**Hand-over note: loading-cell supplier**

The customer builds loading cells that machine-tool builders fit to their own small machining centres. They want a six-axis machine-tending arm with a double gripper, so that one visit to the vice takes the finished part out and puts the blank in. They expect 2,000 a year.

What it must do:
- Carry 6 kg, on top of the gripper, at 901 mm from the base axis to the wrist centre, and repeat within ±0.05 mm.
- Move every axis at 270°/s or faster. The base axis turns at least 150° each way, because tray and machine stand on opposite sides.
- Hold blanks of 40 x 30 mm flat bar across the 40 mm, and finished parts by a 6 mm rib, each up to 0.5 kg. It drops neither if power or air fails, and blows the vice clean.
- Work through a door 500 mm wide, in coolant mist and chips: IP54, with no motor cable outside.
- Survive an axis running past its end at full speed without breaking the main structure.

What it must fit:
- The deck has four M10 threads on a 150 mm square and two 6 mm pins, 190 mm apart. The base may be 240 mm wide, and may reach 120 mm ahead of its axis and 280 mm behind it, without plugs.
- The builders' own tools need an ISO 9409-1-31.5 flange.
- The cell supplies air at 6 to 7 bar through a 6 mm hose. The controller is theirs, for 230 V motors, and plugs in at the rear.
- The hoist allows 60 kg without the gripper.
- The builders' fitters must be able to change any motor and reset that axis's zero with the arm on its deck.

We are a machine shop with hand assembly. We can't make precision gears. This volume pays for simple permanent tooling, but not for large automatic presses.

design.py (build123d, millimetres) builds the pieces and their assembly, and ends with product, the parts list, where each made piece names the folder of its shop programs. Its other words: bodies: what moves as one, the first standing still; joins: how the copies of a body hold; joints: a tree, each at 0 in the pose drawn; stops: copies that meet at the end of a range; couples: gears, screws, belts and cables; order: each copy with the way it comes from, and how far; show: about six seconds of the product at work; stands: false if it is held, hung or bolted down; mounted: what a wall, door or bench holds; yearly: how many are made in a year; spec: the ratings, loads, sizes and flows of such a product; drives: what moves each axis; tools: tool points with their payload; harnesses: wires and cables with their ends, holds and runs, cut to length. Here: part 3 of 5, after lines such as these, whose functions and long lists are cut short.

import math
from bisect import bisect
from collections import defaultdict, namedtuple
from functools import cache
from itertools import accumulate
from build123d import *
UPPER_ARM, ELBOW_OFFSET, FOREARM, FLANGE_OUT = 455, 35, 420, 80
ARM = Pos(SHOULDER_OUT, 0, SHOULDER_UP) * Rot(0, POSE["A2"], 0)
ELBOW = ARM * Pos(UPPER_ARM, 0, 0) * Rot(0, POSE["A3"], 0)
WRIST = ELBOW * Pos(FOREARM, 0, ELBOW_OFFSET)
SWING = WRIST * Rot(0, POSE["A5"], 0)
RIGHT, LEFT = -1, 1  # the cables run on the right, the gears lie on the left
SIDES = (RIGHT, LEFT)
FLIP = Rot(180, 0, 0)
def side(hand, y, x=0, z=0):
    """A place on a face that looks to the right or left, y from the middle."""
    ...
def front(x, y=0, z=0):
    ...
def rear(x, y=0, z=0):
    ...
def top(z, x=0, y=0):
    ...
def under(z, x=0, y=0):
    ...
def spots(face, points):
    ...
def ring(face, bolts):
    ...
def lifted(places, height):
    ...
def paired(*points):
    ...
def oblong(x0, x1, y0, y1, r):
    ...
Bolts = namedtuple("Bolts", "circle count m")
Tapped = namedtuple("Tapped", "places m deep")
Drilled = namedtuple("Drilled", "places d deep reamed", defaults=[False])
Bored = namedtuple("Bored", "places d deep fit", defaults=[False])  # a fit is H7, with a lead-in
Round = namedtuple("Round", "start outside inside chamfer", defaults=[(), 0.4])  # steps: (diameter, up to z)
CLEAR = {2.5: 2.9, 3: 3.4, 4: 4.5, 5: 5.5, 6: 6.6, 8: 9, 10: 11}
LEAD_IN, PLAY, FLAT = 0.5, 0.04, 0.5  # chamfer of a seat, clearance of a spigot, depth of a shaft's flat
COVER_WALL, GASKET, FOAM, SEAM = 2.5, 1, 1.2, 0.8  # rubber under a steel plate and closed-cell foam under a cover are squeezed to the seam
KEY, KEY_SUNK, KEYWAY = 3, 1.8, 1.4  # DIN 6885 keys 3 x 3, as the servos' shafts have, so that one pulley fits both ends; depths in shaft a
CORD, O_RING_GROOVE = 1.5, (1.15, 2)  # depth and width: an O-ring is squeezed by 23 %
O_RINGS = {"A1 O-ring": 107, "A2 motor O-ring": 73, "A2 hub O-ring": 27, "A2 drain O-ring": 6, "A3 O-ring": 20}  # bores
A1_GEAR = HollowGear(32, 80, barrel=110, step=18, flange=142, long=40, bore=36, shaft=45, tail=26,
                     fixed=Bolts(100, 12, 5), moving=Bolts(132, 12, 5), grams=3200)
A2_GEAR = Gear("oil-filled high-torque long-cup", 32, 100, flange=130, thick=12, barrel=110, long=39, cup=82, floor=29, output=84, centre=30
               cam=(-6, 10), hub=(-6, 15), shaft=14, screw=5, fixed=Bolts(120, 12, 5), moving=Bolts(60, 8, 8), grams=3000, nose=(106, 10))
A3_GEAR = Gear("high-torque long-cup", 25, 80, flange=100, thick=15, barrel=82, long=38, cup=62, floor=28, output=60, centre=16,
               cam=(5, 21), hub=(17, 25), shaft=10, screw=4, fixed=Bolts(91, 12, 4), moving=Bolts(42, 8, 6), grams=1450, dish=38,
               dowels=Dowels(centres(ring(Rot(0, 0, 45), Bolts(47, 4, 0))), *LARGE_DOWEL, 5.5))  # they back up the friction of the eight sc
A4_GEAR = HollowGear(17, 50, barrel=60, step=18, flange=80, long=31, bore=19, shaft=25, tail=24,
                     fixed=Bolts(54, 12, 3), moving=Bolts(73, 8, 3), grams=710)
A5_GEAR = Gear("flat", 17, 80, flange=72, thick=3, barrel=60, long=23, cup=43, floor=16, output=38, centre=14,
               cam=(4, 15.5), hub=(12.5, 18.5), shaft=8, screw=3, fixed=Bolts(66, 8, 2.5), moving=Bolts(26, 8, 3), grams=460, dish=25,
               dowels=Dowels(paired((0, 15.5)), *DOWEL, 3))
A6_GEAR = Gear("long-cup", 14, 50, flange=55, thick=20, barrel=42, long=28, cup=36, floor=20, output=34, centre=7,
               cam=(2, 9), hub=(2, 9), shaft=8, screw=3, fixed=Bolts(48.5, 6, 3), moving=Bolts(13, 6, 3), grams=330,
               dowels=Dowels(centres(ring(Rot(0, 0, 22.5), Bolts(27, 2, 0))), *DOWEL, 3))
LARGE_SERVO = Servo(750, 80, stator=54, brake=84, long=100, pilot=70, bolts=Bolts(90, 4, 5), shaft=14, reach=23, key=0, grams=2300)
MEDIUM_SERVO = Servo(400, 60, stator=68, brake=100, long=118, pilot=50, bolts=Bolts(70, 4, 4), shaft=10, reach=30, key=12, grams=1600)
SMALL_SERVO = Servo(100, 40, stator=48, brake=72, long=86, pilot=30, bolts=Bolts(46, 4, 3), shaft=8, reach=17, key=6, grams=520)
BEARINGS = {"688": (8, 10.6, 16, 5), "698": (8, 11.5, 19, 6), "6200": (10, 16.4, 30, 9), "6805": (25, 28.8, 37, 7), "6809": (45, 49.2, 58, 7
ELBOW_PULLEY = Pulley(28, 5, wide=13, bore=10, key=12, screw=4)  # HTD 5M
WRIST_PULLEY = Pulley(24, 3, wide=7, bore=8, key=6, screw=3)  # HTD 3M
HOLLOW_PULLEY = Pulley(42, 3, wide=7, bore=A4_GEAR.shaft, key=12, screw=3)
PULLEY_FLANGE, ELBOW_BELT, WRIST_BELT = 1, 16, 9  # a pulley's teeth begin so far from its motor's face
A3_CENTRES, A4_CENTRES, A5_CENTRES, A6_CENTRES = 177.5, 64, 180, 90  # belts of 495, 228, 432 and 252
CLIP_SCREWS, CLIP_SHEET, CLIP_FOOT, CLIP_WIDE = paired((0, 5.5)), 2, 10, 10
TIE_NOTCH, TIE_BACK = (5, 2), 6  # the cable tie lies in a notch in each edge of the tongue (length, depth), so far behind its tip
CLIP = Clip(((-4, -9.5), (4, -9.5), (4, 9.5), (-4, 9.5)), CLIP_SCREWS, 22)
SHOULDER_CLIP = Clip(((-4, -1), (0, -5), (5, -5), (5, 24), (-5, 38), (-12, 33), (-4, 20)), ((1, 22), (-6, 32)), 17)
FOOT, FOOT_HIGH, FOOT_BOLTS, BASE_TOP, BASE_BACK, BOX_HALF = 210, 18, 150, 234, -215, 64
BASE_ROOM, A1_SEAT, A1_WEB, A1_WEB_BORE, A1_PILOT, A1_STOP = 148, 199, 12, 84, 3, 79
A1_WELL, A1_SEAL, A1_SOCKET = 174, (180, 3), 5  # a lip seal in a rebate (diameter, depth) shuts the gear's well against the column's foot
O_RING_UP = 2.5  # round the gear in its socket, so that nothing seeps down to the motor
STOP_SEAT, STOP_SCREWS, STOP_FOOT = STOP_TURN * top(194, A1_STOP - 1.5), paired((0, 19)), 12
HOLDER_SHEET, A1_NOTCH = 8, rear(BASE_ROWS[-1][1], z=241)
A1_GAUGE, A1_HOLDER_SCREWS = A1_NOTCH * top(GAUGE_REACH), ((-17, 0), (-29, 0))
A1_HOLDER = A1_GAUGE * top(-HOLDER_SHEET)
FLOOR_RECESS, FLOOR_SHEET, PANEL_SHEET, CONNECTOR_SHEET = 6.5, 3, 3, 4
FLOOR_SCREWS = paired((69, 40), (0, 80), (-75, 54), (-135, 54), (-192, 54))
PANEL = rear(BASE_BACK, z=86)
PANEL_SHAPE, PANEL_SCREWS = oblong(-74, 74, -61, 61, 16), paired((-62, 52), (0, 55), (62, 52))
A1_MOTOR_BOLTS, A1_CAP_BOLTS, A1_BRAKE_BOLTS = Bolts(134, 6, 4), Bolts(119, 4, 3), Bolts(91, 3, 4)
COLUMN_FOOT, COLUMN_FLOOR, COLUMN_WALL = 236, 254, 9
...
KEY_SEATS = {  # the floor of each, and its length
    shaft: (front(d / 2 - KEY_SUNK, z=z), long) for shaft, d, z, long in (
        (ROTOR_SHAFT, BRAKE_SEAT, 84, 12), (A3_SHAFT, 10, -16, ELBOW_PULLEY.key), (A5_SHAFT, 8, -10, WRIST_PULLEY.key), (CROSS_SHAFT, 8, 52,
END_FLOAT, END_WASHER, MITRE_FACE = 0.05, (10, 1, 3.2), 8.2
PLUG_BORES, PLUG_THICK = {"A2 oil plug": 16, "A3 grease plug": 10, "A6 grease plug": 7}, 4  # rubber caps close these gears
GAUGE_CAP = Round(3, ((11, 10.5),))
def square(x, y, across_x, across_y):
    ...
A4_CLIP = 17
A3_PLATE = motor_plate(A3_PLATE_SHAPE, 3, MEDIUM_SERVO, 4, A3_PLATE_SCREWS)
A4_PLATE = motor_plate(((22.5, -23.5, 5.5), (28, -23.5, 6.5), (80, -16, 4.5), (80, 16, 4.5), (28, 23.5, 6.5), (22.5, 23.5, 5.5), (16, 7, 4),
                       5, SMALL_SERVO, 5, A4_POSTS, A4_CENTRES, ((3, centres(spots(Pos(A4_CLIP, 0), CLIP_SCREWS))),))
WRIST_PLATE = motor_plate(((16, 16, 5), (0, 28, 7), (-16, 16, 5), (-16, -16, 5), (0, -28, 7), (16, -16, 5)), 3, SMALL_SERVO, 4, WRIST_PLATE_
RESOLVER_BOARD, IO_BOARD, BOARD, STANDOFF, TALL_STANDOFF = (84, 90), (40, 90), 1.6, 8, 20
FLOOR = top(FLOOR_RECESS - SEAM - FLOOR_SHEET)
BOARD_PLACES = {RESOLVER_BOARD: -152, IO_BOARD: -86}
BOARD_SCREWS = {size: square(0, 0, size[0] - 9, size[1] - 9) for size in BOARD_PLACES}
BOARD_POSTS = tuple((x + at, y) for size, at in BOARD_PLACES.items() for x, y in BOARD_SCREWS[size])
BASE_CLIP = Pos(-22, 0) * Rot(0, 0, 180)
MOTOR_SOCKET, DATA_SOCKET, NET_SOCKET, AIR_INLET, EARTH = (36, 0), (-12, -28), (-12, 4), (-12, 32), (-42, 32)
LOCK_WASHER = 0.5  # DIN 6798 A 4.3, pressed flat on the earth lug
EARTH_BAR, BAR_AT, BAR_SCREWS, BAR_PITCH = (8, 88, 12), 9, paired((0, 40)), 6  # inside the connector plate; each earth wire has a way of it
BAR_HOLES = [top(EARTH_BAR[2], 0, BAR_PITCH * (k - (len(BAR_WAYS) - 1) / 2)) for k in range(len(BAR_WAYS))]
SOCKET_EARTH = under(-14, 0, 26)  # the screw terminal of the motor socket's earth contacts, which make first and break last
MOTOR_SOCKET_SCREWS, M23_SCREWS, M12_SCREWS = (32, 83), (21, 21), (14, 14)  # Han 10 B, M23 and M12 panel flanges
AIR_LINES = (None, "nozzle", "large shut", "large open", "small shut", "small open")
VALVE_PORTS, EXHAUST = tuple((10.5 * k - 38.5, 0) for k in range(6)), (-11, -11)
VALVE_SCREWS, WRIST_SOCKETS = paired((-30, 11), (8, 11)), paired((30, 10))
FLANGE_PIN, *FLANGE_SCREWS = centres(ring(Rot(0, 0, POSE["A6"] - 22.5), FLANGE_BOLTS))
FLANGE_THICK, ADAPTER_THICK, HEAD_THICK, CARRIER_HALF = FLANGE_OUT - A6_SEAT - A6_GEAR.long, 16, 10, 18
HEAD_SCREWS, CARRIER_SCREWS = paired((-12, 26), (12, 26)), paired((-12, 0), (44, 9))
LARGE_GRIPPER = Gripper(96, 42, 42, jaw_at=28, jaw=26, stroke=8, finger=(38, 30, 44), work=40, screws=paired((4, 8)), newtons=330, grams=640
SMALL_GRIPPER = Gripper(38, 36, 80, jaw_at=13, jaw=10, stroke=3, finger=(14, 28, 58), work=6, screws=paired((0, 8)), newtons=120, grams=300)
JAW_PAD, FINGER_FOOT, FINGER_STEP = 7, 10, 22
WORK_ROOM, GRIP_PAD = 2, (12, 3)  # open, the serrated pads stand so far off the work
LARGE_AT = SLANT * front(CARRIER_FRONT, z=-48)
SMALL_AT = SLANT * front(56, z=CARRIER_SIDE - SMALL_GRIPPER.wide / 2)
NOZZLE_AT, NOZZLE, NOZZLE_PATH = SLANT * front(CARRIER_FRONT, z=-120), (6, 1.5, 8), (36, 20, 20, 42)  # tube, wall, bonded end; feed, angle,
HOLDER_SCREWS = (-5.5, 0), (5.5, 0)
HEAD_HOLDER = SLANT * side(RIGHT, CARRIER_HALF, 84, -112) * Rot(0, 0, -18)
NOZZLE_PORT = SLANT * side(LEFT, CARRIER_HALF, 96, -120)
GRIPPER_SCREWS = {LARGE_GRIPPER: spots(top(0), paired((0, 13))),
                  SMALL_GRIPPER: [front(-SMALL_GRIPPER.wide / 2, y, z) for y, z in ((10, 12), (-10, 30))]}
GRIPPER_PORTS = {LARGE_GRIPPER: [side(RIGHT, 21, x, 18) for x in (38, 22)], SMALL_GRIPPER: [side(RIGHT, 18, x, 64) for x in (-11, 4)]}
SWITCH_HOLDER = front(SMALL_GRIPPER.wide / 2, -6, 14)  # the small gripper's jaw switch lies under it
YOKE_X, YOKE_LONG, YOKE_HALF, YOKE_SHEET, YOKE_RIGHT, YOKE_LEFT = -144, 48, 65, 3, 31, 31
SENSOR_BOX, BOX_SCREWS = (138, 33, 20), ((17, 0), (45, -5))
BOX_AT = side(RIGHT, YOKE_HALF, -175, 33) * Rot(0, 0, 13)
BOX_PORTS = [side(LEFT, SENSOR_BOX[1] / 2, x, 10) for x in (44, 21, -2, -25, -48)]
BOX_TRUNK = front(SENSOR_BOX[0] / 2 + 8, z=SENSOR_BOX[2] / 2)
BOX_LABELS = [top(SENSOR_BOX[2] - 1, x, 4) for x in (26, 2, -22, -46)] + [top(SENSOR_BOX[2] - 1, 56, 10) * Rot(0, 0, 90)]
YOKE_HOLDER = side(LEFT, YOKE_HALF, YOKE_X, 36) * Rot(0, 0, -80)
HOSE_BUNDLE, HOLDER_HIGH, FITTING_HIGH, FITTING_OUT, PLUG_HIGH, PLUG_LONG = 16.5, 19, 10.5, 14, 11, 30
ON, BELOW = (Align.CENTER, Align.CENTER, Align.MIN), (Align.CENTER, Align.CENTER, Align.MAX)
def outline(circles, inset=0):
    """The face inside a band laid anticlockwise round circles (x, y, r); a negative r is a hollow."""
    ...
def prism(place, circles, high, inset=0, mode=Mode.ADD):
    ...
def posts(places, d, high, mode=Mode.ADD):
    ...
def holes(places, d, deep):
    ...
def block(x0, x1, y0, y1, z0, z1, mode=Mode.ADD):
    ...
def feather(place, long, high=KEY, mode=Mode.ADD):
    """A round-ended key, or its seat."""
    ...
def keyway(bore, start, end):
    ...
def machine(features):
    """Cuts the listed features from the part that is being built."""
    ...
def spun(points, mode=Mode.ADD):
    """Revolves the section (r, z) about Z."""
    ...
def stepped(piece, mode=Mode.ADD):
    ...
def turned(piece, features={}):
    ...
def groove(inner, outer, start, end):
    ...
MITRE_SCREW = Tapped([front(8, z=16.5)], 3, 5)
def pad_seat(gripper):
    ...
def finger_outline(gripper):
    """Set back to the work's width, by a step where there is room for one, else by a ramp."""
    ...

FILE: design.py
def finger_cuts(gripper):
    long = gripper.finger[2]
    return {"counterbores": Bored(spots(top(long), gripper.screws), 8, long - FINGER_FOOT),
            "screws": Drilled(spots(top(FINGER_FOOT), gripper.screws), CLEAR[4], FINGER_FOOT),
            "pad": Tapped([pad_seat(gripper)], 4, 13)}


def finger(gripper):
    with BuildPart() as part:
        extrude(finger_outline(gripper), gripper.finger[1] / 2, both=True)
        machine(finger_cuts(gripper))
    return part.part


def make_large_finger():
    return finger(LARGE_GRIPPER)


def make_small_finger():
    return finger(SMALL_GRIPPER)


def make_nozzle():
    (d, wall, bonded), (first, angle, radius, last) = NOZZLE, NOZZLE_PATH
    with BuildPart() as nozzle:
        with BuildLine(Plane.XZ):
            stem = Line((0, -bonded), (0, first - bonded))
            bend = JernArc(stem @ 1, stem % 1, radius, angle)
            Line(bend @ 1, bend @ 1 + (bend % 1) * last)
        with BuildSketch(Plane.XY.offset(-bonded)):
            Circle(d / 2)
            Circle(d / 2 - wall, mode=Mode.SUBTRACT)
        sweep()
    return nozzle.part


# ---------------------------------------------------------------- bought gears and motors
def gear_threads(gear):
    return Tapped(ring(top(gear.long), gear.moving), gear.moving.m, gear.long - gear.floor - 1)  # blind, so that no lubricant creeps along the screws


A2_NOSE_THREADS = Tapped(ring(under(-A2_WEB), LARGE_SERVO.bolts), LARGE_SERVO.bolts.m, 10)


def gear_housing(gear):
    """Circular spline and outer ring of the crossed-roller bearing. A nose centres the motor on the spline itself, and seals on its flange."""
    end, race = gear.long - 3, gear.output + 0.1
    start, outside, inside = 0, ((gear.flange - SLIP, gear.thick), (gear.barrel - SLIP, end)), ((gear.cup, gear.floor - 0.1), (race + 4, gear.floor + 2.1), (race, end))
    if gear.nose:
        start, outside, inside = -gear.nose[1], ((gear.nose[0], 0), *outside), ((LARGE_SERVO.pilot, 3 - gear.nose[1]), *inside)
    with BuildPart() as housing:
        stepped(Round(start, outside, inside))
        holes(ring(top(gear.thick), gear.fixed), CLEAR[gear.fixed.m], gear.thick)
        if gear.nose:
            holes(*A2_NOSE_THREADS)
            seat = O_RINGS["A2 motor O-ring"] + 2 * CORD
            groove(seat - 2 * O_RING_GROOVE[1], seat, start, start + O_RING_GROOVE[0])
    return housing.part


def gear_output(gear):
    """Flexspline cup on the output flange."""
    with BuildPart() as output:
        stepped(Round(gear.cam[0] - 0.5, ((gear.cup - 0.2, gear.floor), (gear.output + 4, gear.floor + 2), (gear.output - SLIP, gear.long)),
                      ((gear.cup - 2, gear.floor), (gear.centre, gear.long)), 0.3))
        holes(*gear_threads(gear))
        if gear.dowels:
            holes(spots(top(gear.long), gear.dowels.points), gear.dowels.d, gear.dowels.long - gear.dowels.proud)
        if gear is A2_GEAR:
            holes([top(gear.long, A2_DRAIN)], 4, gear.long - gear.floor)
    return output.part


def wave_generator(gear):
    start, end = gear.hub
    with BuildPart() as cam:
        stepped(Round(gear.cam[0], ((gear.cup - 2.1, gear.cam[1]),), chamfer=0.3))
        if gear.dish:
            holes([top(start + 1)], gear.dish, start)
        posts([top(start)], gear.shaft + 3, end - start)
        posts([top(start)], gear.shaft, end - 2 - start, Mode.SUBTRACT)
        holes([top(end)], CLEAR[gear.screw], 2)
        block(gear.shaft / 2 - FLAT + SLIP, gear.shaft / 2 + 0.5, -3, 3, start + 1, end - 1)
    return cam.part


def hollow_threads(gear):
    return Tapped(ring(under(0), gear.fixed), gear.fixed.m, 10)


def hollow_housing(gear):
    """Circular spline and inner ring of the crossed-roller bearing."""
    with BuildPart() as housing:
        stepped(Round(0, ((gear.barrel - SLIP, gear.step + 3), (gear.barrel + 4, gear.long - 4)),
                      ((gear.shaft + 0.1, 3), (0.72 * gear.barrel, gear.long - 4))))
        holes(*hollow_threads(gear))
        if gear is A1_GEAR:
            with BuildSketch(Plane.XZ), Locations((gear.barrel / 2, O_RING_UP)):
                Rectangle(*O_RING_GROOVE, align=(Align.MAX, Align.CENTER))
            revolve(axis=Axis.Z, mode=Mode.SUBTRACT)
    return housing.part


def hollow_output(gear):
    """Flexspline hat and outer ring of the crossed-roller bearing."""
    with BuildPart() as output:
        stepped(Round(gear.step, ((gear.flange - SLIP, gear.long),),
                      ((gear.barrel + 0.1, gear.step + 2.9), (gear.barrel + 4.1, gear.long - 3.9), (gear.shaft + 0.1, gear.long))))
        stepped(Round(4, ((0.72 * gear.barrel - 0.2, gear.long - 2),), ((0.72 * gear.barrel - 2, gear.long - 2),), 0.3))
        holes(ring(top(gear.long), gear.moving), CLEAR[gear.moving.m], gear.long - gear.step)
    return output.part


def hollow_generator(gear):
    with BuildPart() as shaft:
        stepped(Round(-gear.tail, ((gear.shaft - SLIP, 3.1), (0.72 * gear.barrel - 2.1, 14), (gear.shaft + 4, gear.long - 4), (gear.shaft, gear.long - 1)),
                      ((gear.bore, gear.long - 1),)))
        feather(front(gear.shaft / 2 - KEY_SUNK, z=HOLLOW_PULLEY.key / 2 + 1.5 - gear.tail), HOLLOW_PULLEY.key)
    return shaft.part


def socket_places(servo):
    """Mouths of the power and the resolver socket."""
    return [front(servo.frame / 2 + 6, y, -0.45 * servo.stator) for y in (-9, 6)]


def tail_clip(servo):
    return under(-servo.brake, 0.4 * servo.frame + 9.5) * Rot(0, 0, 90) * Pos(-CLIP_FOOT - 7.5, 0)


def servo_threads(servo):
    if servo is LARGE_SERVO:
        return Tapped(spots(tail_clip(servo), SHOULDER_CLIP.screws), 3, 6)
    return Tapped(ring(top(0), servo.bolts), servo.bolts.m, 8)


def servo_case(servo):
    """Flange, stator, brake and resolver, one behind the other."""
    with BuildPart() as case:
        with BuildSketch():
            Rectangle(servo.frame, servo.frame)
            Circle(servo.bolts.circle / 2 + servo.bolts.m + 0.5, mode=Mode.INTERSECT)
        extrude(amount=-servo.stator)
        for corner in ring(under(-8), servo.bolts):
            prism(corner, oblong(-servo.bolts.m, 20, -10, 10, 2), servo.stator, mode=Mode.SUBTRACT)
        stepped(Round(-servo.long, ((min(0.7 * servo.frame, 36), -servo.brake), (0.8 * servo.frame, -1), (servo.pilot - SLIP, 2.5)), chamfer=0.5))
        with Locations((servo.frame / 2, 0, -0.45 * servo.stator)):
            Box(12, 30, 18)
        for mouth, long in zip(socket_places(servo), (10.2, 16.2)):  # Micro-Fit 2x3 and 2x5
            with Locations(mouth):
                Box(long, 7.2, 6, align=BELOW, mode=Mode.SUBTRACT)
        stepped(Round(4 - servo.long, ((servo.shaft + 0.1, 4.9 - servo.stator), (0.5 * servo.frame + 1, -9.9), (servo.shaft + 0.1, 4)), chamfer=0.1), Mode.SUBTRACT)
        holes(*servo_threads(servo))
        if servo is LARGE_SERVO:
            holes(ring(top(0), servo.bolts), CLEAR[servo.bolts.m], 8)
    return case.part


A2_SHAFT_THREAD = Tapped([top(LARGE_SERVO.reach)], A2_GEAR.screw, 12)


def servo_rotor(servo):
    with BuildPart() as rotor:
        stepped(Round(5 - servo.long, ((servo.shaft, 5 - servo.stator), (0.5 * servo.frame, -10), (servo.shaft - SLIP, servo.reach))))
        if servo.key:
            feather(front(servo.shaft / 2 - KEY_SUNK, z=servo.reach - 1.5 - servo.key / 2), servo.key)
        else:
            block(servo.shaft / 2 - FLAT, servo.shaft, -5, 5, 5, servo.reach, Mode.SUBTRACT)
            holes(*A2_SHAFT_THREAD)
    return rotor.part


A1_BRAKE_THREADS = Tapped(ring(top(MOTOR_END), A1_BRAKE_BOLTS), 4, 9)


def make_a1_brake():
    return turned(BRAKE, {"screws": A1_BRAKE_THREADS})


def bearing_ring(size, outer):
    bore, shoulder, outside, wide = BEARINGS[size]
    return turned(Round(0, ((outside if outer else shoulder, wide),), ((shoulder + 0.1 if outer else bore, wide),), 0.2))


def lip_seal(shaft, seat, wide):
    r, big = shaft / 2, (seat + 0.3) / 2
    with BuildPart() as seal:
        spun([(big, 0), (big, wide), (r + 0.8, wide), (r - 0.2, wide / 2), (r + 0.6, 1), (r + 1.4, 1), (r + 1.8, wide - 1.2), (big - 1.2, wide - 1.2), (big - 1.2, 0)])
    return seal.part


def make_a1_seal():
    """Its lip leans outward, and is drawn 0.4 into the column's foot."""
    r, big, deep = A1_WELL / 2, (A1_SEAL[0] + 0.3) / 2, A1_SEAL[1]
    lip = COLUMN_FOOT - BASE_TOP + 0.4
    with BuildPart() as seal:
        spun([(r, -deep), (big, -deep), (big, 0), (r + 1.4, 0), (big + 1, lip - 0.5), (big + 0.5, lip), (r, 0.2)])
    return seal.part


def o_ring(name):
    with BuildPart() as seal:
        Torus((O_RINGS[name] + CORD) / 2, CORD / 2)
    return seal.part


def make_a1_brake_disc():
    with BuildPart() as disc:
        stepped(BRAKE_DISC)
        keyway(BRAKE_SEAT, BRAKE_DISC.start, MOTOR_END)
    return disc.part


def make_ring_nut():
    (d, end), = RING_NUT.outside
    with BuildPart() as nut:
        stepped(RING_NUT)
        with PolarLocations(d / 2, 4):
            Box(3, 4, end, align=ON, mode=Mode.SUBTRACT)
    return nut.part


def parallel_key(long):
    with BuildPart() as key:
        feather(top(0), long)
    return key.part


# ---------------------------------------------------------------- other bought units
def gripper_threads(gripper):
    return Tapped(GRIPPER_PORTS[gripper], 5, 5)


def gripper_body(gripper):
    with BuildPart() as body:
        Box(gripper.wide, gripper.thick, gripper.high, align=ON)
        chamfer(body.edges().filter_by(Axis.Z), 2)
        if gripper is SMALL_GRIPPER:
            prism(SWITCH_HOLDER, oblong(-10, 10, -10, 10, 3), 9)
            chamfer(body.faces().sort_by(Axis.X)[-1].edges(), 2)
        for hand in SIDES:
            with Locations((hand * (gripper.jaw_at - gripper.stroke / 2), 0, gripper.high)):
                Box(gripper.jaw + gripper.stroke, 10.1, 4.1, align=BELOW, mode=Mode.SUBTRACT)
        with Locations(top(gripper.high - 3.95)):
            Box(2 * gripper.jaw_at + gripper.jaw, 16.1, 6.1, align=BELOW, mode=Mode.SUBTRACT)
        posts(GRIPPER_SCREWS[gripper], CLEAR[4], 50, Mode.SUBTRACT)
        posts(lifted(GRIPPER_SCREWS[gripper], 27), 8, 25, Mode.SUBTRACT)
        holes(*gripper_threads(gripper))
    return body.part


def jaw_threads(gripper):
    return Tapped(spots(top(JAW_PAD), gripper.screws), 4, JAW_PAD - 0.1)


def gripper_jaw(gripper):
    half = gripper.jaw / 2
    with BuildPart() as jaw:
        block(-half, half, -8, 8, -10, -4)
        block(-half, half, -5, 5, -4, 0.1)
        block(-half, half, -13, 13, 0.1, JAW_PAD)
        holes(*jaw_threads(gripper))
    return jaw.part


def make_gripper_cylinder():
    with BuildPart() as cylinder:
        prism(under(0), oblong(-17, 17, -17, 17, 5), 58)
        chamfer(cylinder.faces().sort_by(Axis.Z)[0].edges(), 1)
        with PolarLocations(17, 4):
            Box(4, 4, 58, align=BELOW, mode=Mode.SUBTRACT)  # sensor slots
    return cylinder.part


def make_grip_pad():
    d, high = GRIP_PAD
    with BuildPart() as pad:
        stepped(Round(-6, ((4, 0), (d, high)), chamfer=0.3))
        for turn in (0, 90):
            with Locations(*(Rot(0, 0, turn) * top(high, 2 * k) * Rot(0, 45, 0) for k in range(-2, 3))):
                Box(1.2, d + 1, 1.2, mode=Mode.SUBTRACT)
    return pad.part


def elbow_fitting(bore):
    with BuildPart() as fitting:
        stepped(Round(-4, ((5, 0), (8, 4.5), (10.2, 16))))
        with BuildSketch(Plane.XY.offset(16)):
            RegularPolygon(1.5, 6, major_radius=False)
        extrude(amount=-2, mode=Mode.SUBTRACT)
        posts([front(2, z=FITTING_HIGH)], 9.8, FITTING_OUT - 2)
        holes([front(FITTING_OUT, z=FITTING_HIGH)], 6, FITTING_OUT)
        holes([top(FITTING_HIGH)], bore, 15)
    return fitting.part


def make_air_inlet():
    return turned(Round(-14, ((7, -5), (8, 0), (14, 5), (11, 18)), ((4, 8), (6, 18))))


def make_silencer():
    with BuildPart() as silencer:
        stepped(Round(-4, ((5, 0), (7, 9))))
        holes([under(-4)], 2.5, 9)
        block(-4, 4, -0.5, 0.5, 7.5, 9, Mode.SUBTRACT)
    return silencer.part


def sealing_cap(bore):
    return turned(Round(0, ((bore, 1), (bore + 1.4, PLUG_THICK - 1), (bore, PLUG_THICK))))


VALVE_THREADS = Tapped(spots(top(0), (*VALVE_PORTS, EXHAUST)), 5, 6), Tapped(spots(top(0), VALVE_SCREWS), 3, 7)
VALVE_SOCKET, VALVE_INLET = under(-32, 10, -7), under(-32, 10, 8)


def make_valve_block():
    with BuildPart() as valves:
        prism(top(-12), oblong(-42.5, 21, -17.5, 17.5, 4), 12)
        with Locations((-11, 0, -12)), GridLocations(20, 0, 3, 1):
            Box(18, 30, 20, align=BELOW)
        with Locations(VALVE_SOCKET):
            Box(7.2, 7.2, 6, align=BELOW, mode=Mode.SUBTRACT)
        holes([VALVE_INLET], 4, 10)
        for thread in VALVE_THREADS:
            holes(*thread)
    return valves.part


def make_motor_socket():
    with BuildPart() as socket:
        prism(top(0), oblong(-21.5, 21.5, -46.5, 46.5, 4), 4)
        prism(top(0), oblong(-21, 21, -36.5, 36.5, 5), 29)
        prism(top(10), oblong(-17.5, 17.5, -33, 33, 3), 20, mode=Mode.SUBTRACT)
        prism(top(-14), oblong(-16, 16, -29, 29, 2), 38)
        posts([side(hand, 36, 0, 16) for hand in SIDES], 6, 2)
        holes(spots(top(4), square(0, 0, *MOTOR_SOCKET_SCREWS)), CLEAR[4], 4)
        with Locations(*spots(top(10), paired((0, 29.5)))):
            Box(8, 1.5, 18, align=ON)  # the earth blades stand 4 ahead of the insert
        holes([SOCKET_EARTH], 3.5, 8)
    return socket.part


def make_earth_bar():
    with BuildPart() as bar:
        Box(*EARTH_BAR, align=ON)
        posts([hole * rear(-EARTH_BAR[0] / 2, z=-4) for hole in BAR_HOLES], 4.5, 2)  # clamp screws
        holes(BAR_HOLES, 3.5, 8)
        holes(spots(top(EARTH_BAR[2]), BAR_SCREWS), CLEAR[3], EARTH_BAR[2])
    return bar.part


def round_socket(d, back, screws, m):
    with BuildPart() as socket:
        stepped(Round(-9, ((back, 1), (d, 16))))
        half = screws[0] / 2 + m + 0.2
        prism(top(0), oblong(-half, half, -half, half, 2.5), 2.5)
        holes([top(16)], d - 3, 9)
        holes(spots(top(2.5), square(0, 0, *screws)), CLEAR[m], 2.5)
    return socket.part


def make_data_socket():
    return round_socket(23, 20, M23_SCREWS, 3)


def make_sensor_socket():
    return round_socket(12, 12, M12_SCREWS, 2.5)


def make_network_socket():
    return round_socket(12, 12, M12_SCREWS, 2.5)


def make_sensor_box():
    long, wide, high = SENSOR_BOX
    with BuildPart() as box:
        prism(top(0), oblong(-long / 2, long / 2, -wide / 2, wide / 2, 4), high)
        fillet(box.faces().sort_by(Axis.Z)[-1].edges(), 1.5)
        posts(BOX_PORTS, 11, 2)
        holes(lifted(BOX_PORTS, 2), 8, 8)
        posts([BOX_TRUNK * FLIP], 12, 8)
        holes(spots(top(high), BOX_SCREWS), CLEAR[3], high)
        holes(spots(top(high), BOX_SCREWS), 6, 7)
        with Locations(*BOX_LABELS):
            Box(7, 17, 1, align=ON, mode=Mode.SUBTRACT)
    return box.part


def make_sensor_plug():
    return turned(Round(-6, ((8, 0), (10, 8), (9, 22), (6, PLUG_LONG))))


def make_trunk_plug():
    with BuildPart() as plug:
        stepped(Round(-7, ((14.5, 4), (13, 22), (8, PLUG_LONG))))
        holes([top(0)], 12, 7)
    return plug.part


def make_angled_plug():
    with BuildPart() as plug:
        stepped(Round(-7, ((14.5, 4), (13, 18))))
        posts([front(0, z=PLUG_HIGH)], 10, PLUG_LONG)
        holes([top(0)], 12, 7)
    return plug.part


def make_label_tag():
    with BuildPart() as tag:
        Box(7, 17, 1.2, align=ON)
    return tag.part


def make_hose_holder():
    with BuildPart() as holder:
        with BuildSketch(Plane.YZ):
            add(outline(((-9, 2, 2), (9, 2, 2), (0, HOLDER_HIGH, HOSE_BUNDLE / 2 + 4))))
            with Locations((0, HOLDER_HIGH)):
                Circle(HOSE_BUNDLE / 2, mode=Mode.SUBTRACT)
        extrude(amount=11, both=True)
        posts(spots(top(0), HOLDER_SCREWS), CLEAR[3], 4, Mode.SUBTRACT)
        posts(spots(top(3), HOLDER_SCREWS), 6.2, 40, Mode.SUBTRACT)
    return holder.part


def buffer(d, high, m):
    return turned(Round(-1.5 * m, ((m, 0), (d, high)), chamfer=0.5))


def make_cartridge_cap():
    with BuildPart() as cap:
        stepped(GAUGE_CAP)
        posts([top(GAUGE_CAP.start)], PROBE_THREAD, 6.5, Mode.SUBTRACT)
    return cap.part


def make_earth_lock_washer():
    with BuildPart() as washer:
        posts([top(0)], 8, LOCK_WASHER)
        posts([top(0)], 4.3, LOCK_WASHER, Mode.SUBTRACT)
    return washer.part


def make_earth_nut():
    with BuildPart() as nut:
        with BuildSketch():
            RegularPolygon(3.5, 6, major_radius=False)
            Circle(2, mode=Mode.SUBTRACT)
        extrude(amount=3.2)
    return nut.part


def make_post():
    with BuildPart() as post:
        with BuildSketch():
            RegularPolygon(4, 6, major_radius=False)
        extrude(amount=POST)
        posts([under(0)], 5, 8)
        holes([top(POST)], 5, 10)
    return post.part

WASHERS = {4: (LID_WASHER, SEAM, 4.3), 6: (12, 1.6, 6.4)}  # ISO 7089: outside, thickness, bore
HEADS = {"ISO4762": {2.5: 4.5, 3: 5.5, 4: 7, 5: 8.5, 6: 10, 8: 13}, "ISO7380": {2.5: 4.7, 3: 5.7, 4: 7.6, 6: 10.5}}


def screw(standard, m, long):
    with BuildPart() as part:
        stepped(Round(-long, ((m, 0),), chamfer=0.1 * m))
        high = {"ISO4762": m, "ISO7380": 0.55 * m, "ISO4026": 0}[standard]
        if high:
            posts([under(0)], m, 1)
            Cylinder(HEADS[standard][m] / 2, high, align=ON)
            fillet(part.edges().sort_by(Axis.Z)[-1], 0.1 * m if standard == "ISO4762" else 0.48 * m)
        with BuildSketch(Plane.XY.offset(high)):
            RegularPolygon({"ISO4762": 0.4, "ISO7380": 0.31, "ISO4026": 0.25}[standard] * m, 6, major_radius=False)
        extrude(amount=-0.45 * m, mode=Mode.SUBTRACT)
    return part.part


def pin(d, long, bore=0):
    return turned(Round(0, ((d, long),), ((bore, long),) if bore else (), 0.2 if bore else 0.1 * d))


# ---------------------------------------------------------------- every copy's place and body, in the order of assembly
PLACES, BODIES, JOINS, SCREWS = defaultdict(list), defaultdict(list, base=[]), [], {}
STANDARDS = {"Screw": "ISO4762", "Button screw": "ISO7380", "Set screw": "ISO4026"}
LINK = {"base": Location(), "column": Location(), "arm": ARM, "elbow": ELBOW, "wrist": WRIST, "swing": SWING, "flange": SWING}


def at(place, *point):
    return [round(v, 3) for v in (place * Pos(*point) if point else place).position]


def way(place, x=0, y=0, z=1):
    return [round(v, 6) for v in ((place * Pos(x, y, z)).position - place.position).normalized()]


def put(name, body, *places):
    copies = [f"{name}-{len(PLACES[name]) + k + 1}" for k in range(len(places))]
    PLACES[name] += places
    BODIES[body] += copies
    return copies


def step(copies, place, travel):
    """The copies come along the place's z: from above it, or with a negative travel from below."""
    return {"put": copies, "from": way(place, z=travel), "travel": abs(travel)}


def fit(name, body, place, travel=40, **joins):
    copies = put(name, body, place)
    JOINS.extend([copies[0], other, how] for how, other in joins.items())
    return step(copies, place, travel)


def screws(m, long, body, places, lift=0, kind="Screw"):
    """Cap screws are of class 12.9. All come coated with thread locker, which also seals the holes that are tapped through; the earth screws stay bare."""
    name = f"{kind} M{m}x{long}"
    SCREWS[name] = f"{STANDARDS[kind]} M{m}x{long}"
    return step(put(name, body, *lifted(places, lift)), places[0], long + 10)


def buttons(m, long, body, places, lift=0):
    return screws(m, long, body, places, lift, "Button screw")


def group(name, steps, place, travel):
    return [{"group": name, "steps": steps}, step(["@" + name], place, travel)]


def within(frame, places):
    return [frame * place for place in places]


def bearing(size, place, travel, housing, shaft):
    """housing and shaft: (body, the copy that the ring is pressed into, or None for a sliding seat)."""
    rings = []
    for name, (body, seat) in (("outer", housing), ("inner", shaft)):
        rings += put(f"Bearing {size} {name} ring", body, place)
        if seat:
            JOINS.append([rings[-1], seat, "press"])
    return step(rings, place, travel)


def reducer(axis, place, fixed, moving, travel, output=None):
    parts = put(f"{axis} gear housing", fixed, place) + put(f"{axis} gear output", moving, output or place)
    return step(parts + put(f"{axis} wave generator", f"{axis} input", place), place, travel)


def motor(size, body, rotor, place, travel):
    return step(put(f"{size} servo case", body, place) + put(f"{size} servo rotor", rotor, place), place, travel)


def set_screw(m, long, body, place, tip, z):
    return screws(m, long, body, [place * front(tip + long, z=z)], kind="Set screw")


def key(shaft, body, place):
    seat, long = KEY_SEATS[shaft]
    return fit(f"Key {KEY}x{KEY}x{long}", body, place * seat, 10)


def dowels(name, gear, body, output, travel):
    points, _, long, proud = gear.dowels
    return step(put(name, body, *spots(output * top(gear.long + proud - long), points)), output, travel)


def face_seal(name, body, face, travel=40):
    """An O-ring in its groove under that face."""
    return fit(name, body, face * top(-O_RING_GROOVE[0] / 2), travel)


def pulley(name, wheel, body, place, long, turned_over=False):
    """place: where the teeth begin. One pulley of a pair goes on teeth first, its mate flange first."""
    seat = place * under(wheel.wide) if turned_over else place
    return [fit(name, body, seat, -25 if turned_over else 25), set_screw(wheel.screw, long, body, seat, wheel.bore / 2 + KEY - KEY_SUNK, wheel.wide / 2)]


def loop(name, body, place):
    # A belt is endless: it is laid over its pulleys with the motor plate slid in, and tensioned in the plate's slots
    return {"put": put(name, body, place), "in_place": "wound"}


def closure(name, seal, body, face, points, m, long, seat):
    return [fit(seal, body, face), fit(name, body, face * top(SEAM)), buttons(m, long, body, spots(face, points), SEAM + seat)]


def cover(name, seal, body, face, sizes, long):
    return closure(name, seal, body, LINK[body] * face, sizes.screws, sizes.m, long, sizes.seat)


def bracket(name, body, place, turned_over=False, clip=CLIP):
    seat = place * under(CLIP_SHEET) if turned_over else place
    return [step(put(name, body, seat), place, 30), buttons(3, 6, body, spots(place, clip.screws), CLIP_SHEET)]


def buffers(axis, body, places):
    return [fit(f"{axis} buffer", body, LINK[body] * place, 15) for place in places]


def cartridge(body, place):
    return [fit("Zeroing cartridge", body, LINK[body] * place, 15), fit("Cartridge cap", body, LINK[body] * place, 10)]


def panel_socket(name, body, place, pattern, m, long, thick):
    return [fit(name, body, place), buttons(m, long, body, spots(place, square(0, 0, *pattern)), thick)]


def a1_motor_steps():
    """The motor is built and tested on the bench. It comes apart again at its ring nut and its screws."""
    turning = [fit("Rotor shaft", "A1 input", A1_MOTOR), fit("A1 rotor", "A1 input", A1_MOTOR, 110, glue="Rotor shaft-1"), key(ROTOR_SHAFT, "A1 input", A1_MOTOR)]
    stator = [fit("Motor housing", "base", A1_MOTOR), fit("A1 stator", "base", A1_MOTOR, 80, glue="Motor housing-1")]
    brake = put("A1 brake", "base", A1_MOTOR) + put("A1 brake disc", "A1 input", A1_MOTOR)
    resolver = put("A1 resolver", "base", A1_MOTOR) + put("A1 resolver rotor", "A1 input", A1_MOTOR)
    JOINS.append([resolver[0], "Motor end cap-1", "glue"])
    return [
        *turning, step(brake, A1_MOTOR, 70), bearing("6809", A1_MOTOR * top(MOTOR_END), 40, ("base", None), ("A1 input", "Rotor shaft-1")),
        fit("Motor end cap", "base", A1_MOTOR), screws(4, 16, "base", ring(A1_MOTOR, A1_BRAKE_BOLTS), CAP_FACE),
        step(resolver, A1_MOTOR, 40), fit("Ring nut", "A1 input", A1_MOTOR, 15),
        *group("A1 stator", stator, A1_MOTOR, -100), screws(3, 16, "base", ring(A1_MOTOR, A1_CAP_BOLTS), CAP_FACE)]


def a1_steps():
    gear, sleeve = top(A1_SEAT), under(COLUMN_FOOT + 9)
    turning = [
        fit("Column", "column", Location()), *buffers("A2", "column", A2_BUFFERS), *cartridge("column", A2_GAUGE),
        *(s for place in SPARE_THREADS for s in (fit("Blanking washer", "column", place), fit("Blanking screw", "column", place * top(WASHERS[6][1])))),
        *bracket("Angled cable bracket", "column", COLUMN_CLIP),
        fit("A1 sleeve", "column", sleeve), buttons(3, 10, "column", ring(sleeve, A1_SLEEVE_BOLTS), 3),
        reducer("A1", gear, "base", "column", -190), screws(5, 30, "column", ring(gear * under(A1_GEAR.step), A1_GEAR.moving)),
        fit("Stop pin", "column", STOP_ROOT, 90, press="Column-1"),
        fit("A1 O-ring", "base", gear * top(O_RING_UP), -150)]
    return [
        fit("Base", "base", Location()), fit("Stop block", "base", STOP_SEAT, 50), screws(6, 20, "base", spots(STOP_SEAT, STOP_SCREWS), STOP_FOOT / 2),
        fit("A1 seal", "base", top(BASE_TOP), press="Base-1"),
        *group("column", turning, gear, 180), screws(5, 20, "base", ring(A1_MOTOR, A1_GEAR.fixed), A1_WEB),
        *group("A1 motor", a1_motor_steps(), A1_MOTOR, 200), screws(4, 20, "base", ring(A1_MOTOR, A1_MOTOR_BOLTS), 20),
        fit("Cartridge holder", "base", A1_HOLDER), screws(5, 16, "base", spots(A1_HOLDER, A1_HOLDER_SCREWS), HOLDER_SHEET), *cartridge("base", A1_GAUGE)]


A2_MOTOR = ARM * side(LEFT, A2_SEAT - A2_WEB)


def a2_steps():
    gear, hub = ARM * side(LEFT, A2_SEAT), shoulder(LEFT, ARM_HALF)
    arm = [
        fit("Upper arm", "arm", ARM), *buffers("A3", "arm", [A3_BUFFER]), *cartridge("arm", A3_GAUGE),
        fit("A3 stop pin", "arm", ARM * A3_STOP, press="Upper arm-1"),
        *(s for clip in ARM_CLIPS for s in bracket("Cable bracket", "arm", ARM * clip)),
        reducer("A2", gear, "arm", "column", 50, shoulder(LEFT, A2_SEAT)), screws(5, 20, "arm", ring(gear, A2_GEAR.fixed), A2_GEAR.thick),
        fit("A2 seal", "arm", ARM * side(RIGHT, ARM_HALF - A2_SEAL[2]), press="Upper arm-1")]
    drain = hub * top(12, A2_DRAIN)
    sealed = [
        fit("A2 hub", "column", hub), fit("A2 hub O-ring", "column", hub * top(A2_HUB_GROOVE[1] + O_RING_GROOVE[1] / 2), -15),
        face_seal("A2 drain O-ring", "column", hub * under(0, A2_DRAIN)), fit("Sealing ring", "column", drain), screws(5, 8, "column", [drain], SEAL_RING[1])]
    return [
        *group("upper arm", arm, top(0), 170), face_seal("A2 motor O-ring", "arm", A2_MOTOR * FLIP, 140),
        motor("Large", "arm", "A2 input", A2_MOTOR, -140), screws(5, 16, "arm", ring(A2_MOTOR * under(-8), LARGE_SERVO.bolts)),
        screws(5, 12, "A2 input", [gear], A2_GEAR.hub[1]), *bracket("Shoulder cable bracket", "arm", A2_MOTOR * tail_clip(LARGE_SERVO), clip=SHOULDER_CLIP),
        *group("A2 hub", sealed, hub, 46), screws(8, 20, "column", ring(hub, A2_GEAR.moving), 12), screws(6, 20, "column", ring(hub, A2_HUB_BOLTS), A2_HUB_TOP),
        fit("A2 oil plug", "column", hub * top(12 - PLUG_THICK), press="A2 hub-1"),
        fit("A2 collar", "column", shoulder(RIGHT, 0), press="Column-1", snap="Column-1")]


def input_unit(axis, gear, body, size, cap, shaft):
    """A bearing cap with a bearing at each side of its rib, and its input shaft."""
    turning, rib = f"{axis} input", cap.inside[0][1]
    seats = (body, f"{axis} bearing cap-1"), (turning, f"{axis} input shaft-1")
    steps = [fit(f"{axis} bearing cap", body, gear), bearing(size, gear * top(cap.start), -30, *seats), fit(f"{axis} input shaft", turning, gear, -40),
             fit(f"{axis} spacer ring", turning, gear * top(rib), 30), bearing(size, gear * top(rib + RIB), 30, *seats), key(shaft, turning, gear)]
    return group(f"{axis} input", steps, gear, -40)


def a3_steps():
    line, servo, right = ARM * A3_LINE, ARM * A3_MOTOR, ARM * side(RIGHT, 0, UPPER_ARM)
    gear, output = line * under(A3_GEAR.thick), ELBOW * side(LEFT, FORK_WEB) * under(A3_GEAR.thick)
    drive = [fit("A3 motor plate", "arm", servo), motor("Medium", "arm", "A3 motor", servo, -40),
             buttons(4, 10, "arm", ring(servo, MEDIUM_SERVO.bolts), A3_PLATE.thick)]
    return [
        step(put("Elbow housing", "elbow", ELBOW), ARM * front(0), 170), dowels("Large dowel", A3_GEAR, "elbow", output, -40),
        face_seal("A3 O-ring", "elbow", ELBOW * side(LEFT, A3_SEAT)), reducer("A3", gear, "arm", "elbow", -50, output),
        fit("A3 clamp ring", "elbow", output * top(A3_GEAR.long + A3_WEB), 110),
        buttons(6, 16, "elbow", ring(output, A3_GEAR.moving), A3_GEAR.long + A3_WEB + CLAMP_RING[2]),
        *input_unit("A3", gear, "arm", "6200", A3_CAP, A3_SHAFT), screws(4, 25, "arm", ring(line, A3_GEAR.fixed), A3_GEAR.thick + 4),
        screws(4, 10, "A3 input", [gear], A3_GEAR.hub[1]),
        fit("A3 grease plug", "elbow", ELBOW * side(LEFT, A3_SEAT - A3_WEB), -110, press="Elbow housing-1"),
        bearing("6809", right * top(A3_BEARING), 40, ("elbow", "Elbow housing-1"), ("arm", "A3 trunnion-1")),
        fit("A3 trunnion", "arm", right), buttons(3, 8, "arm", ring(right, A3_TRUNNION_BOLTS), A3_TRUNNION_FACE + 3),
        fit("A3 collar", "arm", right, press="A3 trunnion-1", snap="A3 trunnion-1"),
        *group("A3 motor", drive, servo, 130), buttons(4, 10, "arm", spots(servo, A3_PLATE_SCREWS), A3_PLATE.thick),
        *pulley("Elbow pulley", ELBOW_PULLEY, "A3 input", line * top(A3_PADS + ELBOW_BELT), 12),
        *pulley("Elbow pulley", ELBOW_PULLEY, "A3 motor", servo * top(ELBOW_BELT), 12, True), loop("A3 belt", "arm", line * top(A3_PADS + ELBOW_BELT))]


def bevel_unit(housing, spacer, shaft, body, place, end, shaft_place, turn):
    """A shaft on two spaced bearings, with its mitre gear. Each bearing is pressed on by its inner ring, with the shaft standing on its collar."""
    seats, wheel = (("swing", None), (body, shaft + "-1")), place * Rot(0, 0, turn)
    fixed = bearing("688", place * top(end - 5), -40, *seats)
    bonded = f"Bearing 688 outer ring-{len(PLACES['Bearing 688 outer ring'])}"
    return [fit(shaft, body, shaft_place * Rot(0, 0, turn)), fixed, fit(spacer, body, place, -40),
            fit(housing, "swing", place, -40, glue=bonded), bearing("688", place * top(MITRE_BACK), -20, *seats), fit("Mitre gear", body, wheel, -20),
            fit("End washer", body, wheel * under(MITRE_FACE), 10), buttons(3, 8, body, [wheel * under(MITRE_FACE)], END_WASHER[1]),
            set_screw(3, 4, body, wheel, 4 - FLAT, MITRE_SCREW.places[0].position.Z)]


PORT_FACE = WRIST * PORTS * top(SEAM)
VALVE_OUTLETS = {line: place * Rot(0, 0, 90) for line, place in zip(AIR_LINES, spots(PORT_FACE, VALVE_PORTS)) if line}


def wrist_steps():
    a6, right, flange = SWING * front(A6_SEAT), SWING * side(RIGHT, 0), SWING * front(A6_SEAT + A6_GEAR.long)
    mesh = 180 / MITRE_TEETH
    nose = [
        *group("A6 input", bevel_unit("Bearing cartridge", "Short bearing spacer", "A6 input shaft", "A6 input", SWING * front(0), A6_SEAT, a6, A6_TURN), a6, 60),
        screws(2.5, 8, "swing", ring(SWING * front(CARTRIDGE_SEAT), CARTRIDGE_BOLTS), CARTRIDGE_FLANGE),
        reducer("A6", SWING * A6_AXIS, "swing", "flange", 30, a6), screws(3, 25, "swing", ring(SWING * A6_AXIS, A6_GEAR.fixed), A6_GEAR.thick),
        screws(3, 8, "A6 input", [a6], A6_GEAR.hub[1]), dowels("Dowel", A6_GEAR, "flange", a6, 15), fit("Tool flange", "flange", flange),
        fit("A6 grease plug", "flange", flange, 20, press="Tool flange-1"), screws(3, 10, "flange", ring(flange, A6_GEAR.moving), 4)]
    across = [*bevel_unit("Trunnion", "Bearing spacer", "Cross shaft", "cross shaft", right, TRUNNION_END, right, mesh),
              key(CROSS_SHAFT, "cross shaft", right * Rot(0, 0, mesh))]
    cheek, cap = WRIST * side(LEFT, WRIST_WEB), WRIST * side(RIGHT, 0)
    a5, output = cheek * under(A5_GEAR.thick), SWING * side(LEFT, WRIST_WEB) * under(A5_GEAR.thick)
    steps = [
        fit("Wrist body", "wrist", WRIST), *buffers("A5", "wrist", A5_BUFFERS), *cartridge("wrist", A4_GAUGE), *bracket("Cable bracket", "wrist", WRIST * WRIST_CLIP),
        step(put("Swing housing", "swing", SWING), WRIST * front(0), 100), dowels("Dowel", A5_GEAR, "swing", output, -40),
        reducer("A5", a5, "wrist", "swing", -40, output),
        screws(3, 10, "swing", ring(output, A5_GEAR.moving), A5_GEAR.long + A5_WEB), *nose,
        *input_unit("A5", a5, "wrist", "698", A5_CAP, A5_SHAFT), screws(2.5, 10, "wrist", ring(cheek, A5_GEAR.fixed), A5_GEAR.thick + 2.5),
        screws(3, 8, "A5 input", [a5], A5_GEAR.hub[1]),
        *group("cross shaft", across, right, 60), screws(2.5, 8, "swing", ring(right, TRUNNION_BOLTS), SWING_HALF),
        bearing("6805", cap * top(36), 30, ("wrist", None), ("swing", "Trunnion-1")),
        fit("Trunnion cap", "wrist", cap), screws(2.5, 10, "wrist", ring(cap, A5_CAP_BOLTS), 44.5), *cartridge("wrist", A5_GAUGE)]
    for axis, servo, driven, wheel in (("A5", WRIST * A5_MOTOR, "A5 input", cheek), ("A6", WRIST * A6_MOTOR, "cross shaft", right * Rot(0, 0, mesh) * top(WRIST_WEB))):
        apart = A5_CENTRES if axis == "A5" else A6_CENTRES
        servo_turned = servo * Rot(0, 0, 180 * (axis == "A6"))
        steps += [
            fit("Wrist motor plate", "wrist", servo), buttons(4, 8, "wrist", spots(servo, WRIST_PLATE_SCREWS), WRIST_PLATE.thick),
            motor("Small", "wrist", f"{axis} motor", servo_turned, -120), buttons(3, 8, "wrist", ring(servo, SMALL_SERVO.bolts), WRIST_PLATE.thick),
            *pulley("Wrist pulley", WRIST_PULLEY, driven, wheel * top(WRIST_BELT), 4),
            *pulley("Wrist pulley", WRIST_PULLEY, f"{axis} motor", servo_turned * top(WRIST_BELT), 4, True),
            loop(f"{axis} belt", "wrist", servo * top(WRIST_BELT, apart) * Rot(0, 0, 180))]
    return steps


def port_steps():
    ports = [
        fit("Port plate", "wrist", PORT_FACE), fit("Valve block", "wrist", PORT_FACE, -20), buttons(3, 8, "wrist", spots(PORT_FACE, VALVE_SCREWS), PANEL_SHEET),
        *(fit("Throttle elbow" if line == "nozzle" else "Elbow fitting", "wrist", place, 20) for line, place in VALVE_OUTLETS.items()),
        screws(5, 5, "wrist", spots(PORT_FACE, VALVE_PORTS[:1]), kind="Set screw"), fit("Silencer", "wrist", PORT_FACE * Pos(*EXHAUST), 20),
        *(s for name, place in zip(("Network socket", "Sensor socket"), spots(PORT_FACE * top(PANEL_SHEET), WRIST_SOCKETS))
          for s in panel_socket(name, "wrist", place, M12_SCREWS, 2.5, 6, 2.5))]
    return [fit("Port gasket", "wrist", WRIST * PORTS), *group("ports", ports, PORT_FACE, 33),
            buttons(4, 12, "wrist", spots(PORT_FACE, PORT_SCREWS), PANEL_SHEET)]


A4_PLATE_AT = ELBOW * A4_LINE * top(-A4_WEB - POST - A4_PLATE.thick)
A4_MOTOR = A4_PLATE_AT * Pos(A4_CENTRES, 0) * Rot(0, 0, 180)
ELBOW_CLIP_AT = A4_PLATE_AT * under(0, A4_CLIP) * Rot(0, 0, 180)


def a4_steps():
    gear, sleeve = ELBOW * A4_AXIS, WRIST * A4_OUTPUT * top(-5)
    wrist = [
        *wrist_steps(), fit("A4 sleeve", "wrist", sleeve), buttons(3, 8, "wrist", ring(sleeve, A4_SLEEVE_BOLTS), 3),
        reducer("A4", gear, "elbow", "wrist", -80), screws(3, 20, "wrist", ring(gear * under(A4_GEAR.step), A4_GEAR.moving)),
        *pulley("Hollow pulley", HOLLOW_PULLEY, "A4 input", A4_PLATE_AT * under(WRIST_BELT + HOLLOW_PULLEY.wide) * Rot(0, 0, -A4_SKEW), 4, True)]
    drive = [
        fit("A4 motor plate", "elbow", A4_PLATE_AT), motor("Small", "elbow", "A4 motor", A4_MOTOR, -30),
        buttons(3, 10, "elbow", ring(A4_MOTOR, SMALL_SERVO.bolts), A4_PLATE.thick),
        *pulley("Wrist pulley", WRIST_PULLEY, "A4 motor", A4_MOTOR * top(WRIST_BELT), 4, True),
        *bracket("Elbow cable bracket", "elbow", ELBOW_CLIP_AT, True)]
    # The belt is hung on the hollow pulley's open side while that is in view; the motor's pulley enters it, open side first,
    # and the plate is drawn out in its slots with a spring balance
    return [
        *group("wrist", wrist, gear, 70), screws(3, 16, "elbow", spots(gear * under(-A4_WEB), A4_SCREWS)) | {"travel": 125},
        step(put("Post", "elbow", *spots(ELBOW * A4_LINE * under(-A4_WEB), A4_POSTS)), gear, -120), loop("A4 belt", "elbow", A4_PLATE_AT * top(WRIST_BELT)),
        *group("A4 motor", drive, gear, -110), screws(5, 12, "elbow", spots(A4_PLATE_AT * FLIP, A4_POSTS))]


PANEL_FACE = PANEL * top(SEAM + CONNECTOR_SHEET)
EARTH_STUD, LUG = PANEL * under(SEAM, *EARTH), 0.8
BAR_SEAT, SOCKET_SEAT = PANEL * under(SEAM, BAR_AT), PANEL_FACE * Pos(*MOTOR_SOCKET)
BONDS = {"column": COLUMN_EARTH, "arm": ARM * ARM_EARTH, "elbow": ELBOW * ELBOW_EARTH, "wrist": WRIST * WRIST_EARTH}


def earthing(body, place, long):
    return [fit("Earth lock washer", body, place * top(LUG), 10), screws(4, long, body, [place], LUG + LOCK_WASHER)]


def electric_steps():
    floor = [fit("Floor plate", "base", FLOOR)]
    floor += [fit("Standoff", "base", place, -15, press="Floor plate-1") for place in spots(FLOOR, BOARD_POSTS)]
    floor += [fit("Tall standoff", "base", place, -25, press="Floor plate-1") for place in spots(FLOOR * BASE_CLIP, CLIP_SCREWS)]
    for name, size in (("Resolver board", RESOLVER_BOARD), ("IO board", IO_BOARD)):
        place = FLOOR * top(STANDOFF, BOARD_PLACES[size])
        floor += [fit(name, "base", place), buttons(3, 6, "base", spots(place, BOARD_SCREWS[size]), BOARD)]
    floor += bracket("Cable bracket", "base", FLOOR * BASE_CLIP * top(TALL_STANDOFF))
    panel = [
        fit("Connector plate", "base", PANEL * top(SEAM)),
        *panel_socket("Motor socket", "base", SOCKET_SEAT, MOTOR_SOCKET_SCREWS, 4, 8, 4),
        *panel_socket("Data socket", "base", PANEL_FACE * Pos(*DATA_SOCKET), M23_SCREWS, 3, 6, 2.5),
        *panel_socket("Network socket", "base", PANEL_FACE * Pos(*NET_SOCKET), M12_SCREWS, 2.5, 6, 2.5),
        fit("Air inlet", "base", PANEL_FACE * Pos(*AIR_INLET)),
        fit("Earth bar", "base", BAR_SEAT), screws(3, 16, "base", spots(BAR_SEAT, BAR_SCREWS), EARTH_BAR[2]),
        *earthing("base", EARTH_STUD, 12), fit("Earth nut", "base", PANEL_FACE * Pos(*EARTH), 15)]  # the cell's earth lead goes under the nut
    fixings = spots(PANEL_FACE, PANEL_SCREWS)  # the two lowest stay bare, on lock washers: they bond the base to its earthed plate
    return [*(s for body, place in BONDS.items() for s in earthing(body, place, 8)),
            fit("Floor gasket", "base", under(FLOOR_RECESS)), *group("floor", floor, FLOOR, -40), buttons(4, 10, "base", spots(FLOOR * FLIP, FLOOR_SCREWS)),
            fit("Connector gasket", "base", PANEL), *group("connectors", panel, PANEL, 40), buttons(4, 12, "base", fixings[2:]),
            step(put("Earth lock washer", "base", *fixings[:2]), PANEL, 10), buttons(4, 12, "base", fixings[:2], LOCK_WASHER)]


def valve_cover(hand):
    """With the arm folded it slides in past the upper arm's cheek."""
    seal, shell, fixing = cover("Valve cover", "Valve gasket", "wrist", side(hand, WRIST_SEAT), VALVE_COVER, 10)
    return [seal, {"put": shell["put"], "path": [[0, 2 * hand, 0], [110 * v for v in way(WRIST, z=-1)]]}, fixing]

def cover_steps():
    lid = ARM * side(RIGHT, LID_SEAT)
    steps = [*cover("Rear cover", "Rear gasket", "elbow", rear(ELBOW_BACK), REAR_COVER, 20),
             step(put("Lid washer", "arm", *spots(lid, LID_SCREWS)), lid, 10), *closure("Arm lid", "Lid gasket", "arm", lid, LID_SCREWS, 4, 10, LID_SHEET),
             *cover("Right elbow cover", "Right elbow gasket", "arm", side(RIGHT, FORK_SEAT), RIGHT_ELBOW_COVER, 20),
             *cover("Left elbow cover", "Left elbow gasket", "arm", side(LEFT, FORK_SEAT), LEFT_ELBOW_COVER, 20)]
    for hand, cheek in zip(SIDES, CHEEKS):
        steps += [*cover("Shoulder cover", "Shoulder gasket", "column", cheek, SHOULDER_COVER, 20),
                  *cover("Wrist cover", "Wrist gasket", "wrist", side(hand, WRIST_SEAT), WRIST_COVER, 16),
                  *valve_cover(hand)]
    return steps


GRIPPERS = {"Large": (LARGE_GRIPPER, SWING * LARGE_AT), "Small": (SMALL_GRIPPER, SWING * SMALL_AT)}
JAWS = {f"{size.lower()} jaw {k + 1}": (size, k + 1, gripper, place * Rot(0, 0, 180 * k) * top(gripper.high, gripper.jaw_at))
        for size, (gripper, place) in GRIPPERS.items() for k in range(2)}
TOOL_PORTS = {"nozzle": SWING * NOZZLE_PORT * Rot(0, 0, -25)} | {
    f"{size.lower()} {job}": place * port * Rot(0, 0, turn)
    for (size, (gripper, place)), turns in zip(GRIPPERS.items(), ((85, 90), (115, 110))) for job, port, turn in zip(("shut", "open"), GRIPPER_PORTS[gripper], turns)}

SENSOR_PLUGS, TRUNK_PLUG = within(WRIST * BOX_AT, lifted(BOX_PORTS[:2], 2)), WRIST * BOX_AT * BOX_TRUNK
ANGLED_PLUG = PORT_FACE * top(PANEL_SHEET + 16, *WRIST_SOCKETS[1]) * Rot(0, 0, -30)


def tool_steps():
    adapter, plate = SWING * front(FLANGE_OUT), SWING * front(FLANGE_OUT + ADAPTER_THICK)
    head = [fit("Gripper carrier", "flange", SWING), fit("Tool pin", "flange", plate * top(-11), -30, press="Gripper carrier-1"),
            fit("Head plate", "flange", plate, -30), screws(5, 12, "flange", spots(plate * under(5.5), CARRIER_SCREWS)),
            fit("Nozzle", "flange", SWING * NOZZLE_AT, 20, glue="Gripper carrier-1")]
    fingers = []
    for size, (gripper, place) in GRIPPERS.items():
        jaws = {body: jaw for body, (of, _, _, jaw) in JAWS.items() if of == size}
        unit = put(f"{size} gripper", "flange", place) + [put(f"{size} jaw", body, jaw)[0] for body, jaw in jaws.items()]
        unit += put("Gripper cylinder", "flange", place) if size == "Small" else []
        seats = within(place, GRIPPER_SCREWS[gripper])
        head += [step(unit, seats[0], 40), screws(4, 35, "flange", seats, 27)]
        for body, jaw in jaws.items():
            foot = jaw * top(JAW_PAD)
            fingers += [*group(f"{body} finger", [fit(f"{size} finger", body, foot), fit("Grip pad", body, foot * pad_seat(gripper), 10)], foot, 40),
                        screws(4, 16, body, spots(foot, gripper.screws), FINGER_FOOT) | {"travel": 70}]
    head += [fit("Hose holder", "flange", SWING * HEAD_HOLDER), buttons(3, 8, "flange", spots(SWING * HEAD_HOLDER, HOLDER_SCREWS), 3)]
    box = WRIST * BOX_AT
    # The pin is pressed into the adapter on the bench and slides into the flange, so no press force reaches the A6 gear
    pinned = [fit("Tool adapter", "flange", adapter), fit("Tool pin", "flange", adapter * top(-6, *FLANGE_PIN), press="Tool adapter-1")]
    return [
        *group("adapter", pinned, adapter, 40), screws(5, 16, "flange", spots(adapter, FLANGE_SCREWS), ADAPTER_THICK - 6),
        *group("head", head, plate, 40), screws(5, 20, "flange", spots(plate, HEAD_SCREWS), HEAD_THICK) | {"travel": 160}, *fingers,
        *(fit("Elbow fitting", "flange", place, 10) for place in TOOL_PORTS.values()),
        fit("Yoke", "wrist", WRIST, 60), buttons(4, 10, "wrist", spots(WRIST * top(WRIST_TOP), SADDLE_SCREWS), YOKE_SHEET),
        step(put("Sensor box", "wrist", box) + put("Label tag", "wrist", *within(box, BOX_LABELS)), box, 30),
        screws(3, 16, "wrist", spots(box, BOX_SCREWS), SENSOR_BOX[2] - 7),
        fit("Hose holder", "wrist", WRIST * YOKE_HOLDER), buttons(3, 6, "wrist", spots(WRIST * YOKE_HOLDER, HOLDER_SCREWS), 3),
        *(fit("Sensor plug", "wrist", place, 10) for place in SENSOR_PLUGS),
        fit("Trunk plug", "wrist", TRUNK_PLUG, 10), fit("Angled plug", "wrist", ANGLED_PLUG, 10)]


ORDER = [*a1_steps(), *a2_steps(), *a3_steps(), *a4_steps(), *electric_steps(), *port_steps(), *cover_steps(), *tool_steps()]


# ---------------------------------------------------------------- wiring
# The controller stands in its own cabinet, with the six servo drivers, the brake outputs and the stop circuit; its stop button
# takes the torque off all drivers and drops the brakes. It feeds:
#   Motor socket: for each of A1 to A6 U, V and W from its driver (325 V link; 4.2, 4.2, 2.6 and three times 1 A, thrice that
#                 for seconds), and 24 V, 0.5 A at most, from its brake output; a hot thermistor trips the driver.
#                 PE comes in on its leading contact to the earth bar, and from there to the earth stud, each moving casting and each motor
#   Data socket:  24 V, 0.7 A, and RS-485 for the resolver board, which makes 15 V for its exciter (7 V, 20 mA a resolver), 5 V and 3.3 V,
#                 and reads resolvers and thermistors on J1 to J6, where the screens are grounded;
#                 its J8 feeds the IO board, which drives the three valves on J2 and reads the tool's sensors on J3 (24 V, 0.5 A)
#   M12 socket and air inlet: the user's network line and 7 bar of air, straight through to the forearm
SUPPLY_NETS, LINK_NETS = ("+24V", "GND", "BUSA", "BUSB"), ("V24", "GND", "SCL", "SDA", "INT")
VALVE_NETS, SENSOR_NETS = ("TOOL24", "VALVE1", "VALVE2", "VALVE3"), ("TOOL24", "GND", "IN1", "IN2", "IN3", "IN4", "IN5")
COLOURS = ("brown", "blue", "white", "green", "yellow", "grey", "pink", "red")
SERVOS = {2: ("Large servo case-1", LARGE_SERVO, A2_MOTOR), 3: ("Medium servo case-1", MEDIUM_SERVO, ARM * A3_MOTOR),
          4: ("Small servo case-3", SMALL_SERVO, A4_MOTOR), 5: ("Small servo case-1", SMALL_SERVO, WRIST * A5_MOTOR),
          6: ("Small servo case-2", SMALL_SERVO, WRIST * A6_MOTOR * Rot(0, 0, 180))}
THERMISTOR_PLUGS = top(108, -70, 22)
PHASES = {1: (20, 4.2), 2: (20, 4.2), 3: (22, 2.6), 4: (24, 1), 5: (24, 1), 6: (24, 1)}  # AWG, amps
WIRE = "PTFE flex 600 V"  # fine-stranded torsion wire; signals have the motor wires' insulation
# Under the arm's lid the forearm's harness plugs into the arm's: unplugged there, it draws back through the A4 belt or comes off with the wrist
PARTING_X, PARTING_ROOF = 122, 61  # the plugs stand on edge, in a row along the arm's roof
# No two of them are alike, and none is like a plug of the A2 and A3 motors (Micro-Fit 2x3 and 2x5), which share that room
PARTING = {  # plug, half its width, y, free length of the arm's and of the forearm's wires
    "power": ("Micro-Fit 2x10", 16, -32, 84, 55), "union": ("fitting", 3, -23, 95, 70), "x4": ("Micro-Fit 2x6", 9.5, -15, 92, 65),
    "x5": ("Micro-Fit 2x7", 11, -6, 95, 72), "x6": ("Micro-Fit 2x8", 12.5, 3, 100, 80), "xn": ("JST SM 6", 9, 12, 104, 86),
    "xs": ("Micro-Fit 2x4", 7, 21, 112, 95), "xv": ("Micro-Fit 2x2", 4, 30, 120, 108)}


def resolver_nets(axis):
    """Exciter, thermistor, and the two signal pairs, each with its screen."""
    return "EXCP", "EXCN", f"TEMP{axis}", "GND", f"SINP{axis}", f"SINN{axis}", "GND", f"COSP{axis}", f"COSN{axis}", "GND"


def end(copy, by, place, **more):
    return {"on": copy, "by": by, "at": at(place), "out": way(place), "row": way(place, 1, 0, 0)} | more


def contacts(copy, by, place, places, first=1):
    return end(copy, by, place, pins={str(k): at(pin) for k, pin in enumerate(places, first)}, fitted_in_place=True)


def solder_cups(copy, place, circle, count):
    return contacts(copy, "solder", place, ring(place, Bolts(circle, count, 0)))


def hold(place, point, along, **how):
    return {"at": at(place, *point), "along": way(place, *along)} | how


def flat_tie(copy, place, off, along):
    """In the notches of a flat bracket, with the bundle's middle off its underside."""
    return hold(place, (CLIP_FOOT + CLIP.tongue - TIE_BACK, 0, off), along, tie=copy)
